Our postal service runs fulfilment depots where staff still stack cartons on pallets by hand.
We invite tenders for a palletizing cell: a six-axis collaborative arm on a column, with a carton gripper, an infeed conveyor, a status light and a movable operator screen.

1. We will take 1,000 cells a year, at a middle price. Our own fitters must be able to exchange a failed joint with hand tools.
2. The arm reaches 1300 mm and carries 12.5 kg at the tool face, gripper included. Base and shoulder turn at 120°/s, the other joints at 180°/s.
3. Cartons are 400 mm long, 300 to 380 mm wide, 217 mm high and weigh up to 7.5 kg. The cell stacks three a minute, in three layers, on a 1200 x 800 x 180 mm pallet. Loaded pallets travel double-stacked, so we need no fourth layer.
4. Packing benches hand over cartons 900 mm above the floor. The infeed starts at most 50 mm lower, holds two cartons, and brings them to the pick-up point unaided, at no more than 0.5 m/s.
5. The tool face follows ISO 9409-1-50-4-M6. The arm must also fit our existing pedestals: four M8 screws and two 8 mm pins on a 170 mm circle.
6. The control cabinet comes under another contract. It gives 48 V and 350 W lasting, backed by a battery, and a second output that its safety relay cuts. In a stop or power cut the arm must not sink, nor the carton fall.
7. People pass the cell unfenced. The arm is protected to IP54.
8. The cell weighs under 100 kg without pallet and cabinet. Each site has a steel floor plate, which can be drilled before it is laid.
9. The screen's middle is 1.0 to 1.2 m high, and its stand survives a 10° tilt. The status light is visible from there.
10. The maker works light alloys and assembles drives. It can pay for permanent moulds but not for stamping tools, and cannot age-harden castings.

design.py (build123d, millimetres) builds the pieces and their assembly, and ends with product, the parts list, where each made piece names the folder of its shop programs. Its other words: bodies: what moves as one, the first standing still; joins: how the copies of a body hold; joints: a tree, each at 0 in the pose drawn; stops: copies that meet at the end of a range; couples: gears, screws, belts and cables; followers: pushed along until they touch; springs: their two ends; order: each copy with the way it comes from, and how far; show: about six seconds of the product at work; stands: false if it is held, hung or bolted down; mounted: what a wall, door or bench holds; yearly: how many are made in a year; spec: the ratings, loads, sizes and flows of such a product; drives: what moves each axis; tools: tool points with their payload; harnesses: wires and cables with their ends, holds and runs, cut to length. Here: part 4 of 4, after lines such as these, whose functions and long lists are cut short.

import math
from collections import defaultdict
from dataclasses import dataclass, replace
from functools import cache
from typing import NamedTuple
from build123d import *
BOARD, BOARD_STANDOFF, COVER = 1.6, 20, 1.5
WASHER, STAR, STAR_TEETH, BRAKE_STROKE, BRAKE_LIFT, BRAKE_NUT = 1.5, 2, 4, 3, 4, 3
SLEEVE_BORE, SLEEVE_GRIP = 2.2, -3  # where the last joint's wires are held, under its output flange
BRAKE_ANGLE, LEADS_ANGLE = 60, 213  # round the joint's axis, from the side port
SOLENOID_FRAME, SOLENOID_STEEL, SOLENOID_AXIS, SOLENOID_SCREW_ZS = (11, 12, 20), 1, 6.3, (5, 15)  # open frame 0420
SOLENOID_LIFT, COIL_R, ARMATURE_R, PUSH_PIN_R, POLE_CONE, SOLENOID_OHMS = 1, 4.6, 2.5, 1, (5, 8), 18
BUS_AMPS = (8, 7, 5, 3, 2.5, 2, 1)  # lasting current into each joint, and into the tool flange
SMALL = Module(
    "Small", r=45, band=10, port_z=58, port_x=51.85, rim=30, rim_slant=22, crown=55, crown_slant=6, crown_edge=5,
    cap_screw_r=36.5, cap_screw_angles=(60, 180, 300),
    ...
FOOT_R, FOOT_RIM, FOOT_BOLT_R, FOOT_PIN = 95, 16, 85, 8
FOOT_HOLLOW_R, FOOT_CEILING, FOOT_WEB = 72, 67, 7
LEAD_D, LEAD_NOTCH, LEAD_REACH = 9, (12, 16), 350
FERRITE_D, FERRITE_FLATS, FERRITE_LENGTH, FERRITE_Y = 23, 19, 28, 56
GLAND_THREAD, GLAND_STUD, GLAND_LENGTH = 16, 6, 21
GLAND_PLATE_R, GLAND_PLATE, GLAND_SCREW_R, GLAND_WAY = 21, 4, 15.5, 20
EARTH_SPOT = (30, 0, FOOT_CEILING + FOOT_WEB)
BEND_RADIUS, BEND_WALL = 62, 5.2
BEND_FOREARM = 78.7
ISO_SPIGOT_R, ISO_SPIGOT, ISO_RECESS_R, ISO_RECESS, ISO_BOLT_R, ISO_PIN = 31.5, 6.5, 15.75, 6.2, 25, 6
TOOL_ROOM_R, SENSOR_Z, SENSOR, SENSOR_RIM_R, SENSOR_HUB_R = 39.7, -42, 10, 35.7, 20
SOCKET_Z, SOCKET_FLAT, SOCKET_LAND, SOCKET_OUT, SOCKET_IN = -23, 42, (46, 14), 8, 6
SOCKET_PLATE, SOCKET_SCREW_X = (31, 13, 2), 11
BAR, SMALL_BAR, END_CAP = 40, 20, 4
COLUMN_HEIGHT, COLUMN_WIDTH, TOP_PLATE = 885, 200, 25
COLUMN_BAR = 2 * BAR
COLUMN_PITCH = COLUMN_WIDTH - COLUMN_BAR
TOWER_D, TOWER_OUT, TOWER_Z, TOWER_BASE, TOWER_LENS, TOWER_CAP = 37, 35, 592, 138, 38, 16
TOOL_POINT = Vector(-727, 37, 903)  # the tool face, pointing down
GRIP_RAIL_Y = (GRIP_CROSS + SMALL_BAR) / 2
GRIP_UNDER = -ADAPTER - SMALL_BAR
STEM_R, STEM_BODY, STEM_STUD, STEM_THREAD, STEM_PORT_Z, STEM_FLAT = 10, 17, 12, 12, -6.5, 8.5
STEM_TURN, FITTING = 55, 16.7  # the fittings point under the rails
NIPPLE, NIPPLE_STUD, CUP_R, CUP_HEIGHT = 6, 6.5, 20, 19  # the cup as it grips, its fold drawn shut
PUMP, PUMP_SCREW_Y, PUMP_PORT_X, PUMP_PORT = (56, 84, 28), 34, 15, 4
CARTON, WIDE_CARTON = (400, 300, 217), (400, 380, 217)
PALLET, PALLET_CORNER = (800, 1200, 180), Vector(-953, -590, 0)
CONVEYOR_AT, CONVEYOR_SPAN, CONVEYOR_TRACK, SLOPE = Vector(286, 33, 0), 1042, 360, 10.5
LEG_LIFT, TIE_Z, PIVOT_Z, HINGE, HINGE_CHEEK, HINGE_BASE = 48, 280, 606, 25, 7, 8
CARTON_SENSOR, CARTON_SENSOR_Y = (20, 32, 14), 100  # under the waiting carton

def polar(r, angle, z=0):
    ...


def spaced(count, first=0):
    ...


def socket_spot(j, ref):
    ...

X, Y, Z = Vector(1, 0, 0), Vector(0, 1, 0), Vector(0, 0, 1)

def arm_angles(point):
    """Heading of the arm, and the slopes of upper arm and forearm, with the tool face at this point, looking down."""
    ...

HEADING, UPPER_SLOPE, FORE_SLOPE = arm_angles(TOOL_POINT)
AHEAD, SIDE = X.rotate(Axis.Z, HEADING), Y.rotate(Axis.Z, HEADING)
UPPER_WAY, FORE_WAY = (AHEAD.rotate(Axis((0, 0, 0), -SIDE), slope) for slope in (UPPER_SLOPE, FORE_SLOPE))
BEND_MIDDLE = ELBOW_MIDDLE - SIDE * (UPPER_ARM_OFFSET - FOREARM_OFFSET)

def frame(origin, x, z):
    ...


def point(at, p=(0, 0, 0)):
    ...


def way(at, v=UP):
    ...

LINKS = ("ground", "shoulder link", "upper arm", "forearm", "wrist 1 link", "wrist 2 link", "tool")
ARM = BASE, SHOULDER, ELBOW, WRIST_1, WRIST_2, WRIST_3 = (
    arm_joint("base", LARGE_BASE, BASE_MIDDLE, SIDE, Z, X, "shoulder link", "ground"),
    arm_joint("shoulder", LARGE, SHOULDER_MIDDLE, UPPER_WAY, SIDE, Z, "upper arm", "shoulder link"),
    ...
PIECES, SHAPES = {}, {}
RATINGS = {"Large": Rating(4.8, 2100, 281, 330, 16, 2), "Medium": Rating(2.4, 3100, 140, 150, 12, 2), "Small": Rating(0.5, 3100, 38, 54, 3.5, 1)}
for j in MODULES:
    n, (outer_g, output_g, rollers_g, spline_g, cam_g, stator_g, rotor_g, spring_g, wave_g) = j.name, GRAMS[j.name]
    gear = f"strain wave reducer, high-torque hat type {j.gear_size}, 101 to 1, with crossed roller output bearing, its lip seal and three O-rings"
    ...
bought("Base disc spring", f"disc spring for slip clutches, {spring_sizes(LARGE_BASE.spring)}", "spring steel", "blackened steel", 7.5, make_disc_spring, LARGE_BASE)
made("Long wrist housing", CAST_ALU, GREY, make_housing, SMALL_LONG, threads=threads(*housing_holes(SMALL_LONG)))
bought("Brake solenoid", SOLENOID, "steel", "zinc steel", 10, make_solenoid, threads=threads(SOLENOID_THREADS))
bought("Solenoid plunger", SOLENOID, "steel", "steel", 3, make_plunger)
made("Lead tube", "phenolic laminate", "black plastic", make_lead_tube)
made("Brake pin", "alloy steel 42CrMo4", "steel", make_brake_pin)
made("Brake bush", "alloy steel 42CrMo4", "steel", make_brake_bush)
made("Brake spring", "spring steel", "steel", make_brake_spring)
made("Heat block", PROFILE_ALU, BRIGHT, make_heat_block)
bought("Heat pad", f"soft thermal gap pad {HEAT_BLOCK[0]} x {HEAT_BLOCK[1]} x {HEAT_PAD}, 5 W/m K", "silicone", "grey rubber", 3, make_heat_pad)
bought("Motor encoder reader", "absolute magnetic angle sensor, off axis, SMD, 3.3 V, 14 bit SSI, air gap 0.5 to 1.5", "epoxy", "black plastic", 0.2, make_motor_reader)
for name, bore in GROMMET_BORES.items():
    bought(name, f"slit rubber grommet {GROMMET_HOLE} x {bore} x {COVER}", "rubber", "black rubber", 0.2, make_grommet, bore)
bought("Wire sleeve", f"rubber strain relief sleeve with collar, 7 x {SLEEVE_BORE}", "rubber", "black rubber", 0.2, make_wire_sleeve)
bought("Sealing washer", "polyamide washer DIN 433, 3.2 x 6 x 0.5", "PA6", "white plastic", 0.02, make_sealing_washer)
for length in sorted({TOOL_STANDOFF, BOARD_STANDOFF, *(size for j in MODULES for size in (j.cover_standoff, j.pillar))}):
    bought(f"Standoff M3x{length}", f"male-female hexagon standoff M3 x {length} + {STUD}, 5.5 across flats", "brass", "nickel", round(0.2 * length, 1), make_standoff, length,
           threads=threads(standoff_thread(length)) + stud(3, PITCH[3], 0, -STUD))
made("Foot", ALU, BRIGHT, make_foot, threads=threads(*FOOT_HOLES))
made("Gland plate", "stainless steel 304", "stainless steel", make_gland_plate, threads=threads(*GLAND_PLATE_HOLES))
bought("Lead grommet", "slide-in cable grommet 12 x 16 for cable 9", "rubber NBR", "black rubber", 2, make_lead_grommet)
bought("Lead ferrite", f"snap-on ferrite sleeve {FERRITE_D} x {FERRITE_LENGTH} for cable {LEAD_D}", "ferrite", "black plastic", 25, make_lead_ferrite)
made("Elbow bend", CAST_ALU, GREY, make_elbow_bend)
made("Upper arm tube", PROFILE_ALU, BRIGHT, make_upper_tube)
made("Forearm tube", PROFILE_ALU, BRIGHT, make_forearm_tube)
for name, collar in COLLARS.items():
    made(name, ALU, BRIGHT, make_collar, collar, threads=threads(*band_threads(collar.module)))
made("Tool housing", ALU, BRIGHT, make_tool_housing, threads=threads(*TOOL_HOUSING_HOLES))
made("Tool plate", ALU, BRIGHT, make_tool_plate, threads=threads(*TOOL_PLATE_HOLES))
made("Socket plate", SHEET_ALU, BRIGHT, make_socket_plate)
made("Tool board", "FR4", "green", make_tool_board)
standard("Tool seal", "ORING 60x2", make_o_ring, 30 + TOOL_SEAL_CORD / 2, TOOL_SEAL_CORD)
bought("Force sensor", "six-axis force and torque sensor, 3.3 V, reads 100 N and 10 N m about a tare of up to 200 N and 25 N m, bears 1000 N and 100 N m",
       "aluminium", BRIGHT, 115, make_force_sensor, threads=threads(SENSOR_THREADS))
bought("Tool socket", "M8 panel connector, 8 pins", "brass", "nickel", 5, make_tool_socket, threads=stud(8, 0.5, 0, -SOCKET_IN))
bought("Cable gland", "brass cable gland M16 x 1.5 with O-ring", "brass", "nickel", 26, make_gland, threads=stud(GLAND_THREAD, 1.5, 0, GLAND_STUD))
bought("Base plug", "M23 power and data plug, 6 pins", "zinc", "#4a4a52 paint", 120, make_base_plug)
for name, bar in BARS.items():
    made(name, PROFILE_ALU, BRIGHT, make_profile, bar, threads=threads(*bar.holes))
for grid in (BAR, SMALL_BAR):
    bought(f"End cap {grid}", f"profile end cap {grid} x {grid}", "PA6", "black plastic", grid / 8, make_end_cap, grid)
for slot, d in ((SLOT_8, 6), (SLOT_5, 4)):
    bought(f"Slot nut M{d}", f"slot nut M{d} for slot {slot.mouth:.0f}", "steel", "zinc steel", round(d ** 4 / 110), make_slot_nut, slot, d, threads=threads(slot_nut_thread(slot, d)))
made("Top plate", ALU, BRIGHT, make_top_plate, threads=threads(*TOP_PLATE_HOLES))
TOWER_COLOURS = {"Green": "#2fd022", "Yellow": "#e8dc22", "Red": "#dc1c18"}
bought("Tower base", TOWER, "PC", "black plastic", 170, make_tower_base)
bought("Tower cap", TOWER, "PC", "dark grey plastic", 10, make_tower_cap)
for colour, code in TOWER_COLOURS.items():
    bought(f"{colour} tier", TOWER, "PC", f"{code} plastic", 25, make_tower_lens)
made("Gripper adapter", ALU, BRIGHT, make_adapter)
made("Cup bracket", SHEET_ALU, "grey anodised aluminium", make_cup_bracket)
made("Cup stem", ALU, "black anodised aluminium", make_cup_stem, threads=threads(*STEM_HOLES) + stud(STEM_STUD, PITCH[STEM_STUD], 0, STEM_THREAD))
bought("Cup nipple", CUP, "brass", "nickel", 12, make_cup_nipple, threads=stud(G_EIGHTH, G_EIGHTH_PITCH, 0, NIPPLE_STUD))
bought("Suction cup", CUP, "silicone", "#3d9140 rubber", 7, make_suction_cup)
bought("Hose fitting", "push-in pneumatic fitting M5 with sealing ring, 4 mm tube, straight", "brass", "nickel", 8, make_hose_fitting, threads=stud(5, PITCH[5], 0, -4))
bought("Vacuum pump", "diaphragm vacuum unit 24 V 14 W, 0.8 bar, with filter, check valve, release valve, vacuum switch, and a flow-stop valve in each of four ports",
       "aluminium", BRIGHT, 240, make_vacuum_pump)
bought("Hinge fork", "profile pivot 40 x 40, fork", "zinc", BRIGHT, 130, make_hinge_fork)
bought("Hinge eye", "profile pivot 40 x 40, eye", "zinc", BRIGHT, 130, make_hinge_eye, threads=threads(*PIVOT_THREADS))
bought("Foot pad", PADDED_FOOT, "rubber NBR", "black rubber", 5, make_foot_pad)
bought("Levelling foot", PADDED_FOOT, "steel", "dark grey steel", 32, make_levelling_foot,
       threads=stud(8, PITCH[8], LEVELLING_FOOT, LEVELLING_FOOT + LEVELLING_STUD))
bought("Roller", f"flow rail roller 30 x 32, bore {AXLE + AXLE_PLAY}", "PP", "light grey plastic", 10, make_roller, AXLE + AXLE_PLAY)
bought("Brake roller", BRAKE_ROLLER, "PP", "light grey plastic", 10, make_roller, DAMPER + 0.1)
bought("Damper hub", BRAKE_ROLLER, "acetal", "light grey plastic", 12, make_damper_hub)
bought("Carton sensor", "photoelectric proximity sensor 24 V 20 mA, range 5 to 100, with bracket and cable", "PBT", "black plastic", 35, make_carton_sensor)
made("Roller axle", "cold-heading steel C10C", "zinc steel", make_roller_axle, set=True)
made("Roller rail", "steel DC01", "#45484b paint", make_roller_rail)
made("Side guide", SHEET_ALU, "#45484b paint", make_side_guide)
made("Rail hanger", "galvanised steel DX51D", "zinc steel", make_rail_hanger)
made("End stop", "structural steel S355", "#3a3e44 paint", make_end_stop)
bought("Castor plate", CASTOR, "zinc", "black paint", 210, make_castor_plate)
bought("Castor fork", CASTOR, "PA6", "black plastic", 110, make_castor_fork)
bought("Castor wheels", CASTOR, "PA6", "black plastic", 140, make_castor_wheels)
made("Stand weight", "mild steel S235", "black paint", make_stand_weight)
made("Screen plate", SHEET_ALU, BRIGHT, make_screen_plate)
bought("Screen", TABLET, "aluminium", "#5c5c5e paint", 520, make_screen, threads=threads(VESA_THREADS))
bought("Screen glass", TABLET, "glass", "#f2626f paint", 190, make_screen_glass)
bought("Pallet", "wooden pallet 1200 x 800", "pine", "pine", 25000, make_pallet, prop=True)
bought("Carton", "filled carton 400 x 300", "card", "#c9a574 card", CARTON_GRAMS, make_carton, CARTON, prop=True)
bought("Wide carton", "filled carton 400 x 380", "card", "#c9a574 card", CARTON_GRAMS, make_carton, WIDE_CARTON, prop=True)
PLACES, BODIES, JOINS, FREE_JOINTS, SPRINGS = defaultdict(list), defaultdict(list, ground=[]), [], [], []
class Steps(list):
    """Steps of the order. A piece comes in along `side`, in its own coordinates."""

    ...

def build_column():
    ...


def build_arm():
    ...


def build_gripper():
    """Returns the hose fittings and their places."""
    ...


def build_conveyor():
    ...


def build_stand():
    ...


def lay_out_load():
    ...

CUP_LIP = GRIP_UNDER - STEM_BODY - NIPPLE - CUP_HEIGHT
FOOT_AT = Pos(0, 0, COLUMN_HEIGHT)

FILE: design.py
GLAND_AT = FOOT_AT * Pos(0, 0, FOOT_CEILING - GLAND_PLATE)
FERRITE_AT = FOOT_AT * frame((0, FERRITE_Y, FERRITE_FLATS / 2), X, Y)
PLUG_AT = FOOT_AT * frame((0, LEAD_REACH, 35), X, Y)
TOWER_AT = Pos(COLUMN_PITCH / 2, -COLUMN_WIDTH / 2 - TOWER_OUT, TOWER_Z)
BEND_AT = frame(BEND_MIDDLE, FORE_WAY, SIDE)
SOCKET_AT = WRIST_3.out * frame((0, -SOCKET_FLAT - SOCKET_PLATE[2], SOCKET_Z), X, -Y)
PUMP_AT = Pos(TOOL_POINT) * Pos(0, 0, GRIP_UNDER)
LOW_BEAM_AT = Pos(CONVEYOR_AT) * Pos(0, 0, PIVOT_Z) * Rot(0, -SLOPE, 0) * Pos(0, 0, HINGE + BAR / 2)
CARTON_SENSOR_AT = LOW_BEAM_AT * frame((BAR / 2, CARTON_SENSOR_Y, 0), Y, X)

ORDER, PARTS = Steps(), defaultdict(dict)
ANCHORED = build_column()
build_arm()
FITTINGS = build_gripper()
build_conveyor()
build_stand()
lay_out_load()

ELBOW_LIMIT = 165  # the controller allows 360 each way, but beyond this the wrist meets the shoulder
ANGLES = (HEADING - 180, -UPPER_SLOPE, UPPER_SLOPE - FORE_SLOPE, FORE_SLOPE - 90, -90, HEADING - 180)
AXES = (Z, SIDE, SIDE, SIDE, AHEAD, -Z)
JOINTS, COUPLES, DRIVES, STOPS, FOLLOWERS = [], [], [], [], []
for joint, parent, child, axis, angle in zip(ARM, LINKS, LINKS[1:], AXES, ANGLES):
    name, j, parts = joint.name, joint.module, PARTS[joint.name]
    limit = ELBOW_LIMIT if joint is ELBOW else 360
    rating = RATINGS[j.name]
    JOINTS += [
        {"name": name, "type": "hinge", "on": parent, "moves": child, "at": point(joint.at), "axis": axis, "range": [round(-limit - angle), round(limit - angle)]},
        {"name": f"{name} rotor", "type": "hinge", "on": joint.housing_body, "moves": f"{name} rotor", "at": point(joint.at, (0, 0, j.floor_z)), "axis": axis},
        {"name": f"{name} brake slip", "type": "hinge", "on": f"{name} rotor", "moves": f"{name} brake star", "at": point(joint.at, (0, 0, j.brake_z + WASHER + STAR / 2)),
         "axis": axis, "holds_by": [parts["friction washer"], parts["brake star"]]},
        {"name": f"{name} brake", "type": "slide", "on": joint.housing_body, "moves": f"{name} plunger",
         "at": point(joint.at, polar(j.plunger_r, BRAKE_ANGLE, j.board_top)), "axis": way(joint.at), "range": [0, BRAKE_STROKE]},
        {"name": f"{name} brake pin", "type": "slide", "on": joint.housing_body, "moves": f"{name} brake pin",
         "at": point(joint.at, polar(j.pin_r, BRAKE_ANGLE, j.deck_top)), "axis": way(joint.at), "range": [0, BRAKE_STROKE]}]
    FOLLOWERS.append({"joint": f"{name} brake pin", "between": [parts["pin"], parts["plunger"]], "toward": 1})
    COUPLES.append({"follows": f"{name} rotor", "drive": name, "ratio": 101 if child == joint.output_body else -101,
                    "between": [parts["wave generator"], parts["output ring" if child == joint.output_body else "flexspline"]], "unit": True})
    DRIVES += [{"joint": name, "by": [parts["stator"], parts["rotor"]], "rated": rating.rated, "peak": rating.peak, "speed": 120 if j.name == "Large" else 180, "brake": True}]
    STOPS += [{"joint": f"{name} brake", "at": end, "between": [parts["plunger"], parts["solenoid"]]} for end in (0, BRAKE_STROKE)]


def move_to(target, seconds, turn=0, tilt=0):
    heading, upper, fore = (new - old for new, old in zip(arm_angles(target), (HEADING, UPPER_SLOPE, FORE_SLOPE)))
    values = (heading, -upper, upper - fore, fore, tilt, heading - turn)
    return {"move": {joint.name: round(v, 2) for joint, v in zip(ARM, values)}, "seconds": seconds}


ABOVE = TOOL_POINT + Z * 230
ON_PALLET = PALLET_CORNER + Vector(CARTON[0] / 2, PALLET[1] - 1.5 * CARTON[1] - 26, PALLET[2] + CARTON[2] - CUP_LIP + 2)
OVER_CONVEYOR = CONVEYOR_AT + Vector(260, 0, 1400)
SHOW = [move_to(ABOVE, 0.8), move_to(OVER_CONVEYOR, 2, turn=20, tilt=15), move_to(ABOVE, 2.2, turn=-180), move_to(ON_PALLET, 1.3, turn=-180)]

# ================================================================ wiring
# Two rails come from the control box through the base plug, and loop with the RS-485 pair from drive board to drive board.
# +48V, 7.3 A in use and 13 A at peaks: the bridges, each board's 3.3 V, and the tool. The box fuses it with 10 A, slow, earths its minus (PELV),
#   takes up the braking energy, and buffers it from a battery when the mains fail. It stays on in every stop, so the vacuum pump runs on and the
#   carton stays on the cups. The elbow's board fuses the thinner wires beyond it with 3.5 A, and the tool board its own plug with 1 A.
# +48V_SAFE, 0.45 A while the solenoids pull in: the only source of each board's 12 V, for the gate drivers and the brake solenoid. No motor can feed it.
#   The box fuses it behind the relay with 2 A, fast, for the lead; the large boards fuse it with 1 A where it comes in, for the tracks, the 2 A contacts
#   and the 2.5 A wires. Whenever the relay opens, the box reads the rail back, and cuts +48V too if a short between the two keeps it alive.
# The stop button, or a loss of mains, ramps the arm down, and each drive holds its star with a tooth just past the pin while that rises;
#   the box's two-channel safety relay then cuts +48V_SAFE, whatever the processors do.
#   That takes the torque off all six drives and sets all six brakes. On each board either of two processors can do the same.
# Each drive board: 48 V to its motor (J5), 12 V 0.67 A for 0.1 s to the solenoid (J7), pulsed down to 0.2 A once it is in, and 3.3 V to the motor
#   encoder's reader under it and to the output encoder's reader (J6). The joints release in turn, each while its motor eases the star off the pin.
# Tool board: 3.3 V to the force sensor (J4), and 24 V 0.6 A, fused with 1 A, with two outputs and two inputs through the M8 socket (J5) to the vacuum unit.
# The lead's earth core and screen are bonded to the foot.
# The signal tower (24 V 0.13 A) and the carton sensor (24 V 0.02 A) have cables of their own to the box's outputs and inputs.
# Through base, shoulder and wrists the wires lie loose, side by side. A turn each way over a wrist's 110 on the axis is 3270 degrees a metre, and
#   AWG24 flex bears 3440; over the 185 of base and shoulder it is 1950, and AWG18 flex bears 2020.
POWER_WIRE = ("AWG18", "AWG18", "AWG18", "AWG20", "AWG24", "AWG24", "AWG24")
MOTOR_WIRE = {"Large": "AWG18 PTFE", "Medium": "AWG20 PTFE", "Small": "AWG20 PTFE"}
SSI_CORES = (("+3V3", "red"), ("GND", "black"), ("SSI_CLK", "yellow"), ("SSI_DATA", "green"))
TOOL_CORES = (("DI_1", "green"), ("DI_0", "yellow"), ("+24V", "grey"), ("DO_1", "pink"), ("DO_0", "blue"), ("GND", "red"))  # pins 3 to 8 of the M8 socket
# Free lengths of each harness's runs, in turn
CUT_LENGTHS = {
    **{f"{joint.name} motor": [{"Large": 90, "Medium": 82, "Small": 70}[joint.module.name]] for joint in ARM},
    **{f"{joint.name} encoder": [{"Large": 185, "Medium": 145, "Small": 110}[joint.module.name]] for joint in ARM},
    **{f"{joint.name} solenoid": [{"Large": 32, "Medium": 29, "Small": 26}[joint.module.name]] for joint in ARM},
    **{f"vacuum hose {k + 1}": [138] for k in range(len(FITTINGS))},
    "base lead": [260, 118, 14, 75, 189, 60, 55], "shoulder bus": [270, 49, 55, 60, 55], "elbow bus": [650, 49, 55, 37, 40],
    "wrist 1 bus": [770, 43, 45, 34, 38], "wrist 2 bus": [183, 38, 45, 34, 38], "wrist 3 bus": [165, 38, 45, 34, 38],
    "tool bus": [114, 38, 45, 60, 65], "force sensor": [36], "tool socket": [29], "pump cable": [170], "tower cable": [145, 359, 235],
    "carton sensor cable": [170, 359, 170]}
HOLD_HEIGHTS = {"upper": 480, "lower": 120}
HARNESSES = []


def harness(name, after, ends, holds, runs, **conductors):
    """A None in a run stands for its next cut length."""
    lengths = iter(CUT_LENGTHS.get(name, ()))
    for run in runs:
        via = run["via"] if isinstance(run, dict) else run
        via[:] = [next(lengths, 0) if item is None else item for item in via]
    HARNESSES.append({"name": name, "after": after, "ends": ends, "holds": holds, "runs": runs, **conductors})


def socket(board, ref, threaded=True, **more):
    """Where the wires are threaded through a narrow hole, their housing goes on afterwards."""
    return {"board": board, "ref": ref, "fitted_in_place": threaded, **more}


def covered(cover, *via):
    return {"via": list(via), "cover": cover}


def held_upright(foot, **how):
    """Two holds that keep a cable against an upright profile."""
    return {name: {**how, "at": foot + Z * z, "along": Z} for name, z in HOLD_HEIGHTS.items()}


def arch(joint, start, end, rise):
    """The top of a loop between two places over the board."""
    return point(joint.at, ((start[0] + end[0]) / 2, (start[1] + end[1]) / 2, joint.module.board_top + rise))


def wire_module(joint):
    name, j, at, *_ = joint
    parts, leads, reader = PARTS[name], polar(min(j.leads_r, j.stator_r - 4.5), LEADS_ANGLE), polar(j.gear_bolt_r, j.reader_angle)
    over = lambda spot, z: point(at, (*spot[:2], z))
    rating, clear = RATINGS[j.name], polar(j.leads_r + 1.5 * j.cooled, LEADS_ANGLE)  # the leads rise well outside the brake star's sweep, or in their tube
    phases = [phase for phase in zip("UVW", ("blue", "green", "yellow")) for _ in range(rating.leads)]
    pins = {str(k): over(tuple(Vector(leads) + Vector(polar(rating.leads, a))), j.stack_top + j.winding) for k, a in enumerate(spaced(len(phases)), 1)}
    x, y = socket_spot(j, "J5")
    if rating.leads > 1:  # the six wires leave their plug square to its row, so that they lie flat under the cap
        loop = [over(clear, j.board_top + 11), over((x - 14, y - 7), j.board_top + 17), over((x - 7, y), j.board_top + 23)]
    else:
        loop = [over(clear, j.board_top + 14), arch(joint, leads, (x, y), 22)]
    harness(f"{name} motor", parts["cover screw"],
            {"stator": {"on": parts["stator"], "by": "lead", "at": over(leads, j.stack_top + j.winding), "out": way(at), "pins": pins}, "drive": socket(parts["board"], "J5")}, {},
            [["stator", None, over(clear, j.brake_z), over(clear, j.board_z), *loop, "drive"]],
            wires=[[phase, f"stator.{k}", f"drive.{k}", f"{MOTOR_WIRE[j.name]} {colour}", rating.amps / rating.leads] for k, (phase, colour) in enumerate(phases, 1)])
    harness(f"{name} encoder", parts["cover screw"],
            {"reader": {"on": parts["reader"], "by": "lead", "at": over(reader, j.gear_z), "out": way(at), "pitch": 0.7}, "drive": socket(parts["board"], "J6")}, {},
            [covered("sleeve", "reader", None, over(reader, j.floor_top), over(reader, j.board_top + 8),
                     arch(joint, reader, socket_spot(j, "J6"), 9 + j.stator_r / 4), "drive")],
            wires=[[net, f"reader.{k}", f"drive.{k}", f"AWG28 PTFE {colour}", 0.05] for k, (net, colour) in enumerate(SSI_CORES, 1)])
    coil = at * j.solenoid_at * Pos(0, COIL_R, SOLENOID_SCREW_ZS[1])
    harness(f"{name} solenoid", parts["cover screw"],
            {"coil": {"on": parts["solenoid"], "by": "lead", "at": point(coil), "out": way(coil, (0, 1, 0)), "pitch": 1}, "drive": socket(parts["board"], "J7", False)}, {},
            [covered("twisted", "coil", None, "drive")],
            wires=[[net, f"coil.{k}", f"drive.{k}", f"AWG28 PTFE {colour}", 0.2] for k, (net, colour) in enumerate((("+12V", "red"), ("BRAKE", "blue")), 1)])


def bus_end(joint, side, key):
    """Plugs, hold and tails where the bus meets a board, and its way from that hold out of the module, by the shaft or by the port."""
    name, j, at, *_ = joint
    parts = PARTS[name]
    if side == "shaft":
        refs, spot, grommet = ("J2", "J4"), (0, 0), parts["grommet"]
        route = [(0, 0, j.deck_top), (0, 0, j.flange_web)]
    else:
        refs, spot, grommet = ("J1", "J3"), (j.port_grommet_x, 0), parts["port grommet"]
        route = [(spot[0] + 1, 0, j.port_z + 16), (spot[0] + 6, 0, j.port_z + 5), (j.port_x + 2, 0, j.port_z)]
    threaded = side == "shaft" and j.name != "Large"  # the plugs pass only the large wire tube
    ends = {f"{key} {kind}": socket(parts["board"], ref, threaded, keyed="red housings on the shaft side, white on the port side") for kind, ref in zip(("power", "bus"), refs)}
    tails = [covered("twisted", key, None, arch(joint, spot, socket_spot(j, ref), j.cover_standoff + 9), end) for end, ref in zip(ends, refs)]
    return ends, {key: {"by": grommet, "after": grommet, "at": point(at, (*spot, j.cover_z + COVER / 2)), "along": way(at)}}, tails, [point(at, p) for p in route]


def bus_wires(link, first=("a power.1", "a power.2", "a bus.1", "a bus.2", "a bus.3")):
    """BUS_A and BUS_B are twisted together from plug to plug, one turn in 15 mm. The safe rail ends at the last drive."""
    power, amps = f"{POWER_WIRE[link]} flex PTFE", BUS_AMPS[link]
    plus = "+48V_FUSED>+48V" if link == ARM.index(WRIST_1) else "+48V"
    rows = [(plus, "b power.1", f"{power} red", amps), ("GND", "b power.2", f"{power} black", amps),
            ("BUS_A", "b bus.1", "AWG26 flex PTFE white", 0.05), ("BUS_B", "b bus.2", "AWG26 flex PTFE black", 0.05)]
    if link < len(ARM):
        safe = {0: "+48V_SAFE_IN", 1: "+48V_SAFE>+48V_SAFE_IN"}.get(link, "+48V_SAFE")
        rows.append((safe, "b bus.3", "AWG26 flex PTFE yellow", 0.45))
    return [[net, start, *rest] for start, (net, *rest) in zip(first, rows)]


def fitted_after(step, ends):
    """The free end of a harness, which is plugged in once the next module is on."""
    for end in ends.values():
        end["after"] = step


def wire_base_lead():
    """It is clamped and earthed in the foot on the bench. Its plugs are drawn up through the base joint as that is lowered,
    and out sideways through the 27 between wire tube and cover plate."""
    ends, holds, tails, route = bus_end(BASE, "shaft", "b")
    fitted_after("@base and shoulder", ends)
    ends["plug"] = {"drawn": "Base plug-1", "on": "Base plug-1", "by": "M23 6", "at": point(PLUG_AT), "out": -Y, "fitted_in_place": True}
    ends["jacket"] = {"on": "Cable gland-1", "by": "strip", "at": point(GLAND_AT, (0, 0, GLAND_STUD + 2)), "along": Z}
    ends["earth"] = {"on": PARTS["foot"]["earth screw"], "by": "ring M4", "at": point(FOOT_AT, EARTH_SPOT), "out": Y, "row": Z}
    holds["gland"] = {"by": "Cable gland-1", "at": point(GLAND_AT, (0, 0, -6)), "along": Z}
    holds["notch"] = {"by": "Lead grommet-1", "at": point(FOOT_AT, (0, FOOT_R - 5, LEAD_NOTCH[1] / 2)), "along": Y}
    lead = ["plug", None, "notch", None, point(FERRITE_AT), point(FOOT_AT, (0, 12, 19)), "gland", None, "jacket"]
    earth = ["jacket", None, point(FOOT_AT, (2, 12, 81)), point(FOOT_AT, (18, 32, 80)), "earth"]
    wires = bus_wires(0, [f"jacket.{k}" for k in range(1, 6)]) + [["PE", "jacket.6", "earth.1", "1.5 mm2 green-yellow", 0]]
    colours = ("red", "black", "white 0.25 mm2", "brown 0.25 mm2", "yellow 0.25 mm2", "green-yellow")
    cores = [[w[0], str(k), str(k), colour, w[-1]] for k, (w, colour) in enumerate(zip(wires, colours), 1)]
    harness("base lead", "Lead grommet-1", ends, holds, [lead, earth, ["jacket", None, *reversed(route), "b"], *tails], wires=wires,
            cables=[{"kind": "6x1.5 grey screened robot cable with twisted data pair", "d": LEAD_D, "from": "plug", "to": "jacket", "cores": cores}])


def wire_bus():
    """Each harness goes into its module on the bench, and is tested with it. Its free end has finished plugs, which pass the next module's port."""
    middle = BEND_RADIUS * (1 - math.sqrt(0.5))
    bend = [point(BEND_AT, (middle, 0, middle)), point(BEND_AT, (BEND_FOREARM, 0, 0))]
    links = ((BASE, "port", [], SHOULDER, "shaft", "@shoulder and upper arm"), (SHOULDER, "port", [], ELBOW, "port", "@elbow module"),
             (ELBOW, "shaft", bend, WRIST_1, "port", "@wrist 1 module"), (WRIST_1, "shaft", [], WRIST_2, "port", "@wrist 2 module"),
             (WRIST_2, "shaft", [], WRIST_3, "port", "@wrist 3 module"))
    for link, (first, leaves, between, second, enters, mated) in enumerate(links, 1):
        a, b = bus_end(first, leaves, "a"), bus_end(second, enters, "b")
        owner, free = (second, a) if enters == "shaft" else (first, b)
        fitted_after(mated, free[0])
        trunk = ["a", None, *a[3], *between, *reversed(b[3]), "b"]
        if second in (ELBOW, WRIST_1):  # the long runs in the arm's tubes
            trunk = covered("twisted", *trunk)
        harness(f"{second.name} bus", PARTS[owner.name]["cover screw"], a[0] | b[0], a[1] | b[1], [trunk, *a[2], *b[2]], wires=bus_wires(link))
    ends, holds, tails, route = bus_end(WRIST_3, "shaft", "a")
    plugs = {"b power": socket("Tool board-1", "J1", False), "b bus": socket("Tool board-1", "J3", False)}
    holds["b"] = {"by": "Wire sleeve-1", "at": point(WRIST_3.out, (0, 0, SMALL.flange_web + SLEEVE_GRIP)), "along": -Z}
    loop = ((-5, 6, -18), (2, 18, -14), (15, 13, -12))  # slack for plugging in before the flange is shut
    tails += [covered("twisted", "b", None, *[point(WRIST_3.out * Rot(0, 0, turn), p) for p in loop], end) for end, turn in zip(plugs, (0, 180))]
    harness("tool bus", PARTS[WRIST_3.name]["cover screw"], ends | plugs, holds, [["a", None, route[0], "b"], *tails], wires=bus_wires(6))


def wire_tool():
    at = WRIST_3.out
    harness("force sensor", "Tool socket-1",
            {"sensor": {"on": "Force sensor-1", "by": "lead", "at": point(at, (0, 35, SENSOR_Z + SENSOR)), "out": Z, "pitch": 0.7}, "board": socket("Tool board-1", "J4", False)}, {},
            [["sensor", None, point(at, (0, 28, -12)), "board"]],
            wires=[[net, f"sensor.{k}", f"board.{k}", f"AWG30 PTFE {colour}", 0.05] for k, (net, colour) in enumerate(SSI_CORES, 1)])
    amps = lambda net: 0.6 if net in ("+24V", "GND") else 0.05
    harness("tool socket", "Tool socket-1",
            {"socket": {"on": "Tool socket-1", "by": "lead", "at": point(SOCKET_AT, (0, 0, -SOCKET_IN)), "out": Y, "pitch": 0.7}, "board": socket("Tool board-1", "J5")}, {},
            [["socket", None, point(at, (0, -24, -12)), "board"]],
            wires=[[net, f"socket.{k + 2}", f"board.{k}", f"AWG28 PTFE {colour}", amps(net)] for k, (net, colour) in enumerate(TOOL_CORES, 1)])
    # the pump's cable and hoses, and the tower's cable
    harness("pump cable", "Vacuum pump-1",
            {"tool": {"on": "Tool socket-1", "by": "M8 8", "at": point(SOCKET_AT, (0, 0, SOCKET_OUT)), "out": -Y, "exit": X},
             "pump": {"on": "Vacuum pump-1", "by": "lead", "at": point(PUMP_AT, (PUMP[0] / 2, 0, -PUMP[2] / 2)), "out": X}}, {},
            [["tool", None, point(PUMP_AT, (68, -30, 25)), "pump"]],
            cables=[{"kind": "6x0.14 cable", "d": 4.2, "from": "tool", "to": "pump",
                     "cores": [[net, str(k + 2), str(k), colour, amps(net)] for k, (net, colour) in enumerate(TOOL_CORES, 1)]}])
    for k, (fitting, port) in enumerate(FITTINGS, 1):
        x, y = (math.copysign(1, v) for v in tuple(port.position - TOOL_POINT)[:2])
        harness(f"vacuum hose {k}", "Vacuum pump-1",
                {"cup": {"on": fitting, "by": "fitting", "at": point(port, (0, 0, FITTING)), "out": way(port)},
                 "pump": {"on": "Vacuum pump-1", "by": "fitting", "at": point(PUMP_AT, (x * PUMP_PORT_X, y * (PUMP[1] / 2 + PUMP_PORT), STEM_PORT_Z)), "out": Y * y}}, {},
                [["cup", None, point(PUMP_AT, (x * (PUMP_PORT_X + 25), y * GRIP_RAIL_Y, STEM_PORT_Z)), "pump"]], cables=[{"kind": "PU hose 4x2.5 grey", "d": 4, "from": "cup", "to": "pump"}])
    gap = Vector((COLUMN_PITCH - COLUMN_BAR) / 2 - 2.5, -COLUMN_PITCH / 2, 0)
    harness("tower cable", "Top plate-1",
            {"tower": {"on": "Tower base-1", "by": "lead", "at": point(TOWER_AT, (-TOWER_OUT, TOWER_OUT - 14, -8)), "out": -X},
             "box": {"by": "open", "at": (0, COLUMN_WIDTH / 2, 4), "out": -Y}}, held_upright(gap, by="tape", on="Column profile-3"),
            [["tower", None, (0, gap.Y - 35, TOWER_Z - 25), "upper", None, "lower", None, (0, 20, 10), "box"]],
            cables=[{"kind": "4x0.25 cable", "d": 4.5, "from": "tower", "to": "box",
                     "cores": [[net, str(k), str(k), net.lower(), 0.13] for k, net in enumerate(("Black", *TOWER_COLOURS), 1)]}])


def wire_carton_sensor():
    """Its cable runs down the far low leg"""
    leg = CONVEYOR_AT + Vector(BAR / 2 + 2, CONVEYOR_TRACK / 2 - 10, 0)
    harness("carton sensor cable", "Wide carton-1",
            {"sensor": {"on": "Carton sensor-1", "by": "lead", "at": point(CARTON_SENSOR_AT, (CARTON_SENSOR[0], -CARTON_SENSOR[1] / 2, CARTON_SENSOR[2] / 2)),
                        "out": way(CARTON_SENSOR_AT, (0, -1, 0))},
             "box": {"by": "open", "at": leg + Vector(10, 90, 3), "out": -Y}},
            held_upright(leg, tie="Low leg-2"),
            [["sensor", None, "upper", None, "lower", None, "box"]],
            cables=[{"kind": "3x0.14 cable", "d": 3.5, "from": "sensor", "to": "box",
                     "cores": [[net, str(k), str(k), colour, 0.02] for k, (net, colour) in enumerate((("+24V", "brown"), ("0V", "blue"), ("CARTON", "black")), 1)]}])


for joint in ARM:
    wire_module(joint)
wire_base_lead()
wire_bus()
wire_tool()
wire_carton_sensor()


def copies(name):
    make, sizes = SHAPES[name]
    piece = make(*sizes)
    return [at * piece for at in PLACES[name]]


if __name__ == "__main__":
    assembly = Compound(children=[
        *copies("Large housing"),  # Large housing
        *copies("Large cap"),  # Large cap
        *copies("Large gasket"),  # Large gasket
        *copies("Large band"),  # Large band
        *copies("Large slide ring"),  # Large slide ring
        *copies("Large output flange"),  # Large output flange
        *copies("Large end plate"),  # Large end plate
        *copies("Large shaft"),  # Large shaft
        *copies("Large wire tube"),  # Large wire tube
        *copies("Large brake star"),  # Large brake star
        *copies("Large friction washer"),  # Large friction washer
        *copies("Large brake nut"),  # Large brake nut
        *copies("Large drive board"),  # Large drive board
        *copies("Large cover plate"),  # Large cover plate
        *copies("Large outer ring"),  # Large outer ring
        *copies("Large output ring"),  # Large output ring
        *copies("Large crossed rollers"),  # Large crossed rollers
        *copies("Large flexspline"),  # Large flexspline
        *copies("Large wave generator"),  # Large wave generator
        *copies("Large output seal"),  # Large output seal
        *copies("Large rim O-ring"),  # Large rim O-ring
        *copies("Large flange O-ring"),  # Large flange O-ring
        *copies("Large shaft seal"),  # Large shaft seal
        *copies("Large snap ring"),  # Large snap ring
        *copies("Large stator"),  # Large stator
        *copies("Large rotor"),  # Large rotor
        *copies("Large bearing inner ring"),  # Large bearing inner ring
        *copies("Large bearing outer ring"),  # Large bearing outer ring
        *copies("Large wave washer"),  # Large wave washer
        *copies("Large disc spring"),  # Large disc spring
        *copies("Large motor encoder ring"),  # Large motor encoder ring
        *copies("Large output encoder track"),  # Large output encoder track
        *copies("Large output encoder reader"),  # Large output encoder reader
        *copies("Large tube bush"),  # Large tube bush
        *copies("Medium housing"),  # Medium housing
        *copies("Medium cap"),  # Medium cap
        *copies("Medium gasket"),  # Medium gasket
        *copies("Medium band"),  # Medium band
        *copies("Medium slide ring"),  # Medium slide ring
        *copies("Medium output flange"),  # Medium output flange
        *copies("Medium end plate"),  # Medium end plate
        *copies("Medium shaft"),  # Medium shaft
        *copies("Medium wire tube"),  # Medium wire tube
        *copies("Medium brake star"),  # Medium brake star
        *copies("Medium friction washer"),  # Medium friction washer
        *copies("Medium brake nut"),  # Medium brake nut
        *copies("Medium drive board"),  # Medium drive board
        *copies("Medium cover plate"),  # Medium cover plate
        *copies("Medium outer ring"),  # Medium outer ring
        *copies("Medium output ring"),  # Medium output ring
        *copies("Medium crossed rollers"),  # Medium crossed rollers
        *copies("Medium flexspline"),  # Medium flexspline
        *copies("Medium wave generator"),  # Medium wave generator
        *copies("Medium output seal"),  # Medium output seal
        *copies("Medium rim O-ring"),  # Medium rim O-ring
        *copies("Medium flange O-ring"),  # Medium flange O-ring
        *copies("Medium shaft seal"),  # Medium shaft seal
        *copies("Medium snap ring"),  # Medium snap ring
        *copies("Medium stator"),  # Medium stator
        *copies("Medium rotor"),  # Medium rotor
        *copies("Medium bearing inner ring"),  # Medium bearing inner ring
        *copies("Medium bearing outer ring"),  # Medium bearing outer ring
        *copies("Medium wave washer"),  # Medium wave washer
        *copies("Medium disc spring"),  # Medium disc spring
        *copies("Medium motor encoder ring"),  # Medium motor encoder ring
        *copies("Medium output encoder track"),  # Medium output encoder track
        *copies("Medium output encoder reader"),  # Medium output encoder reader
        *copies("Medium tube bush"),  # Medium tube bush
        *copies("Small housing"),  # Small housing
        *copies("Small cap"),  # Small cap
        *copies("Small gasket"),  # Small gasket
        *copies("Small band"),  # Small band
        *copies("Small slide ring"),  # Small slide ring
        *copies("Small output flange"),  # Small output flange
        *copies("Small end plate"),  # Small end plate
        *copies("Small shaft"),  # Small shaft
        *copies("Small wire tube"),  # Small wire tube
        *copies("Small brake star"),  # Small brake star
        *copies("Small friction washer"),  # Small friction washer
        *copies("Small brake nut"),  # Small brake nut
        *copies("Small drive board"),  # Small drive board
        *copies("Small cover plate"),  # Small cover plate
        *copies("Small outer ring"),  # Small outer ring
        *copies("Small output ring"),  # Small output ring
        *copies("Small crossed rollers"),  # Small crossed rollers
        *copies("Small flexspline"),  # Small flexspline
        *copies("Small wave generator"),  # Small wave generator
        *copies("Small output seal"),  # Small output seal
        *copies("Small rim O-ring"),  # Small rim O-ring
        *copies("Small flange O-ring"),  # Small flange O-ring
        *copies("Small shaft seal"),  # Small shaft seal
        *copies("Small snap ring"),  # Small snap ring
        *copies("Small stator"),  # Small stator
        *copies("Small rotor"),  # Small rotor
        *copies("Small bearing inner ring"),  # Small bearing inner ring
        *copies("Small bearing outer ring"),  # Small bearing outer ring
        *copies("Small wave washer"),  # Small wave washer
        *copies("Small disc spring"),  # Small disc spring
        *copies("Small motor encoder ring"),  # Small motor encoder ring
        *copies("Small output encoder track"),  # Small output encoder track
        *copies("Small output encoder reader"),  # Small output encoder reader
        *copies("Small tube bush"),  # Small tube bush
        *copies("Base disc spring"),  # Base disc spring
        *copies("Long wrist housing"),  # Long wrist housing
        *copies("Brake solenoid"),  # Brake solenoid
        *copies("Solenoid plunger"),  # Solenoid plunger
        *copies("Lead tube"),  # Lead tube
        *copies("Brake pin"),  # Brake pin
        *copies("Brake bush"),  # Brake bush
        *copies("Brake spring"),  # Brake spring
        *copies("Heat block"),  # Heat block
        *copies("Heat pad"),  # Heat pad
        *copies("Motor encoder reader"),  # Motor encoder reader
        *copies("Grommet"),  # Grommet
        *copies("Wrist grommet"),  # Wrist grommet
        *copies("Wire sleeve"),  # Wire sleeve
        *copies("Sealing washer"),  # Sealing washer
        *copies("Standoff M3x5"),  # Standoff M3x5
        *copies("Standoff M3x20"),  # Standoff M3x20
        *copies("Standoff M3x30"),  # Standoff M3x30
        *copies("Standoff M3x45"),  # Standoff M3x45
        *copies("Standoff M3x70"),  # Standoff M3x70
        *copies("Foot"),  # Foot
        *copies("Gland plate"),  # Gland plate
        *copies("Lead grommet"),  # Lead grommet
        *copies("Lead ferrite"),  # Lead ferrite
        *copies("Elbow bend"),  # Elbow bend
        *copies("Upper arm tube"),  # Upper arm tube
        *copies("Forearm tube"),  # Forearm tube
        *copies("Shoulder collar"),  # Shoulder collar
        *copies("Elbow collar"),  # Elbow collar
        *copies("Bend collar"),  # Bend collar
        *copies("Wrist collar"),  # Wrist collar
        *copies("Tool housing"),  # Tool housing
        *copies("Tool plate"),  # Tool plate
        *copies("Socket plate"),  # Socket plate
        *copies("Tool board"),  # Tool board
        *copies("Tool seal"),  # Tool seal
        *copies("Force sensor"),  # Force sensor
        *copies("Tool socket"),  # Tool socket
        *copies("Cable gland"),  # Cable gland
        *copies("Base plug"),  # Base plug
        *copies("Column profile"),  # Column profile
        *copies("Low leg"),  # Low leg
        *copies("High leg"),  # High leg
        *copies("Leg tie"),  # Leg tie
        *copies("Brace"),  # Brace
        *copies("Cross beam"),  # Cross beam
        *copies("Stand leg"),  # Stand leg
        *copies("Stand post"),  # Stand post
        *copies("Gripper rail"),  # Gripper rail
        *copies("Crosspiece"),  # Crosspiece
        *copies("End cap 40"),  # End cap 40
        *copies("End cap 20"),  # End cap 20
        *copies("Slot nut M6"),  # Slot nut M6
        *copies("Slot nut M4"),  # Slot nut M4
        *copies("Top plate"),  # Top plate
        *copies("Tower base"),  # Tower base
        *copies("Tower cap"),  # Tower cap
        *copies("Green tier"),  # Green tier
        *copies("Yellow tier"),  # Yellow tier
        *copies("Red tier"),  # Red tier
        *copies("Gripper adapter"),  # Gripper adapter
        *copies("Cup bracket"),  # Cup bracket
        *copies("Cup stem"),  # Cup stem
        *copies("Cup nipple"),  # Cup nipple
        *copies("Suction cup"),  # Suction cup
        *copies("Hose fitting"),  # Hose fitting
        *copies("Vacuum pump"),  # Vacuum pump
        *copies("Hinge fork"),  # Hinge fork
        *copies("Hinge eye"),  # Hinge eye
        *copies("Foot pad"),  # Foot pad
        *copies("Levelling foot"),  # Levelling foot
        *copies("Roller"),  # Roller
        *copies("Brake roller"),  # Brake roller
        *copies("Damper hub"),  # Damper hub
        *copies("Carton sensor"),  # Carton sensor
        *copies("Roller axle"),  # Roller axle
        *copies("Roller rail"),  # Roller rail
        *copies("Side guide"),  # Side guide
        *copies("Rail hanger"),  # Rail hanger
        *copies("End stop"),  # End stop
        *copies("Castor plate"),  # Castor plate
        *copies("Castor fork"),  # Castor fork
        *copies("Castor wheels"),  # Castor wheels
        *copies("Stand weight"),  # Stand weight
        *copies("Screen plate"),  # Screen plate
        *copies("Screen"),  # Screen
        *copies("Screen glass"),  # Screen glass
        *copies("Pallet"),  # Pallet
        *copies("Carton"),  # Carton
        *copies("Wide carton"),  # Wide carton
        *copies("Button screw M6x16"),  # Button screw M6x16
        *copies("Cap screw M8x35"),  # Cap screw M8x35
        *copies("Dowel 8x20"),  # Dowel 8x20
        *copies("Button screw M4x10"),  # Button screw M4x10
        *copies("Button screw M4x8"),  # Button screw M4x8
        *copies("Cap screw M2x12"),  # Cap screw M2x12
        *copies("Cap screw M2x6"),  # Cap screw M2x6
        *copies("Cap screw M2x3"),  # Cap screw M2x3
        *copies("Dowel 4x8"),  # Dowel 4x8
        *copies("Cap screw M5x55"),  # Cap screw M5x55
        *copies("Dowel 5x10"),  # Dowel 5x10
        *copies("Cap screw M5x16"),  # Cap screw M5x16
        *copies("Cap screw M3x12"),  # Cap screw M3x12
        *copies("Button screw M3x6"),  # Button screw M3x6
        *copies("Countersunk screw M5x12"),  # Countersunk screw M5x12
        *copies("Cap screw M4x40"),  # Cap screw M4x40
        *copies("Dowel 4x10"),  # Dowel 4x10
        *copies("Cap screw M4x12"),  # Cap screw M4x12
        *copies("Countersunk screw M4x10"),  # Countersunk screw M4x10
        *copies("Cap screw M3x30"),  # Cap screw M3x30
        *copies("Dowel 3x10"),  # Dowel 3x10
        *copies("Cap screw M3x10"),  # Cap screw M3x10
        *copies("Countersunk screw M3x8"),  # Countersunk screw M3x8
        *copies("Button screw M3x5"),  # Button screw M3x5
        *copies("Button screw M3x8"),  # Button screw M3x8
        *copies("Cap screw M5x25"),  # Cap screw M5x25
        *copies("Nut M12"),  # Nut M12
        *copies("Dowel 6x14"),  # Dowel 6x14
        *copies("Cap screw M6x30"),  # Cap screw M6x30
        *copies("Button screw M8x20"),  # Button screw M8x20
        *copies("Nut M8"),  # Nut M8
        *copies("Button screw M6x12"),  # Button screw M6x12
        *copies("Countersunk screw M8x16"),  # Countersunk screw M8x16
        *copies("Button screw M5x12"),  # Button screw M5x12
        *copies("Nut M5"),  # Nut M5
        *copies("Countersunk screw M6x16"),  # Countersunk screw M6x16
        *copies("Cap screw M4x10"),  # Cap screw M4x10
    ])

product = {
    "name": "Collaborative palletizing cell",
    "yearly": 1000,
    "pieces": PIECES,
    "bodies": BODIES,
    "joins": JOINS,
    "joints": JOINTS + FREE_JOINTS,
    "stops": STOPS,
    "couples": COUPLES,
    "followers": FOLLOWERS,
    "springs": SPRINGS,
    "drives": DRIVES,
    "tools": [{"on": "Tool plate-1", "at": TOOL_POINT, "payload_kg": 12.5}],
    "harnesses": HARNESSES,
    "order": ORDER,
    "show": SHOW,
    "stands": False,
    "mounted": ANCHORED,  # screwed from below to the site's floor plate, which is left out; conveyor and stand stand free
    "spec": {
        "grams": 33300 + 60600,  # the arm, and an estimate for column, gripper, conveyor and stand
        "volts": 48, "watts": 350, "ip": 54,  # of the arm
        "mates": [["Tool plate-1", f"PCD {2 * ISO_BOLT_R}"], ["Foot-1", f"PCD {2 * FOOT_BOLT_R}"]],
        "flows": [{"of": "air", "bar": -0.8, "bore": 2, "out": point(port, (0, 0, 1)),
                   "in": point(port, (0, -STEM_PORT_Z - STEM_BODY - NIPPLE - 2, -STEM_FLAT))} for _, port in FITTINGS]},
}
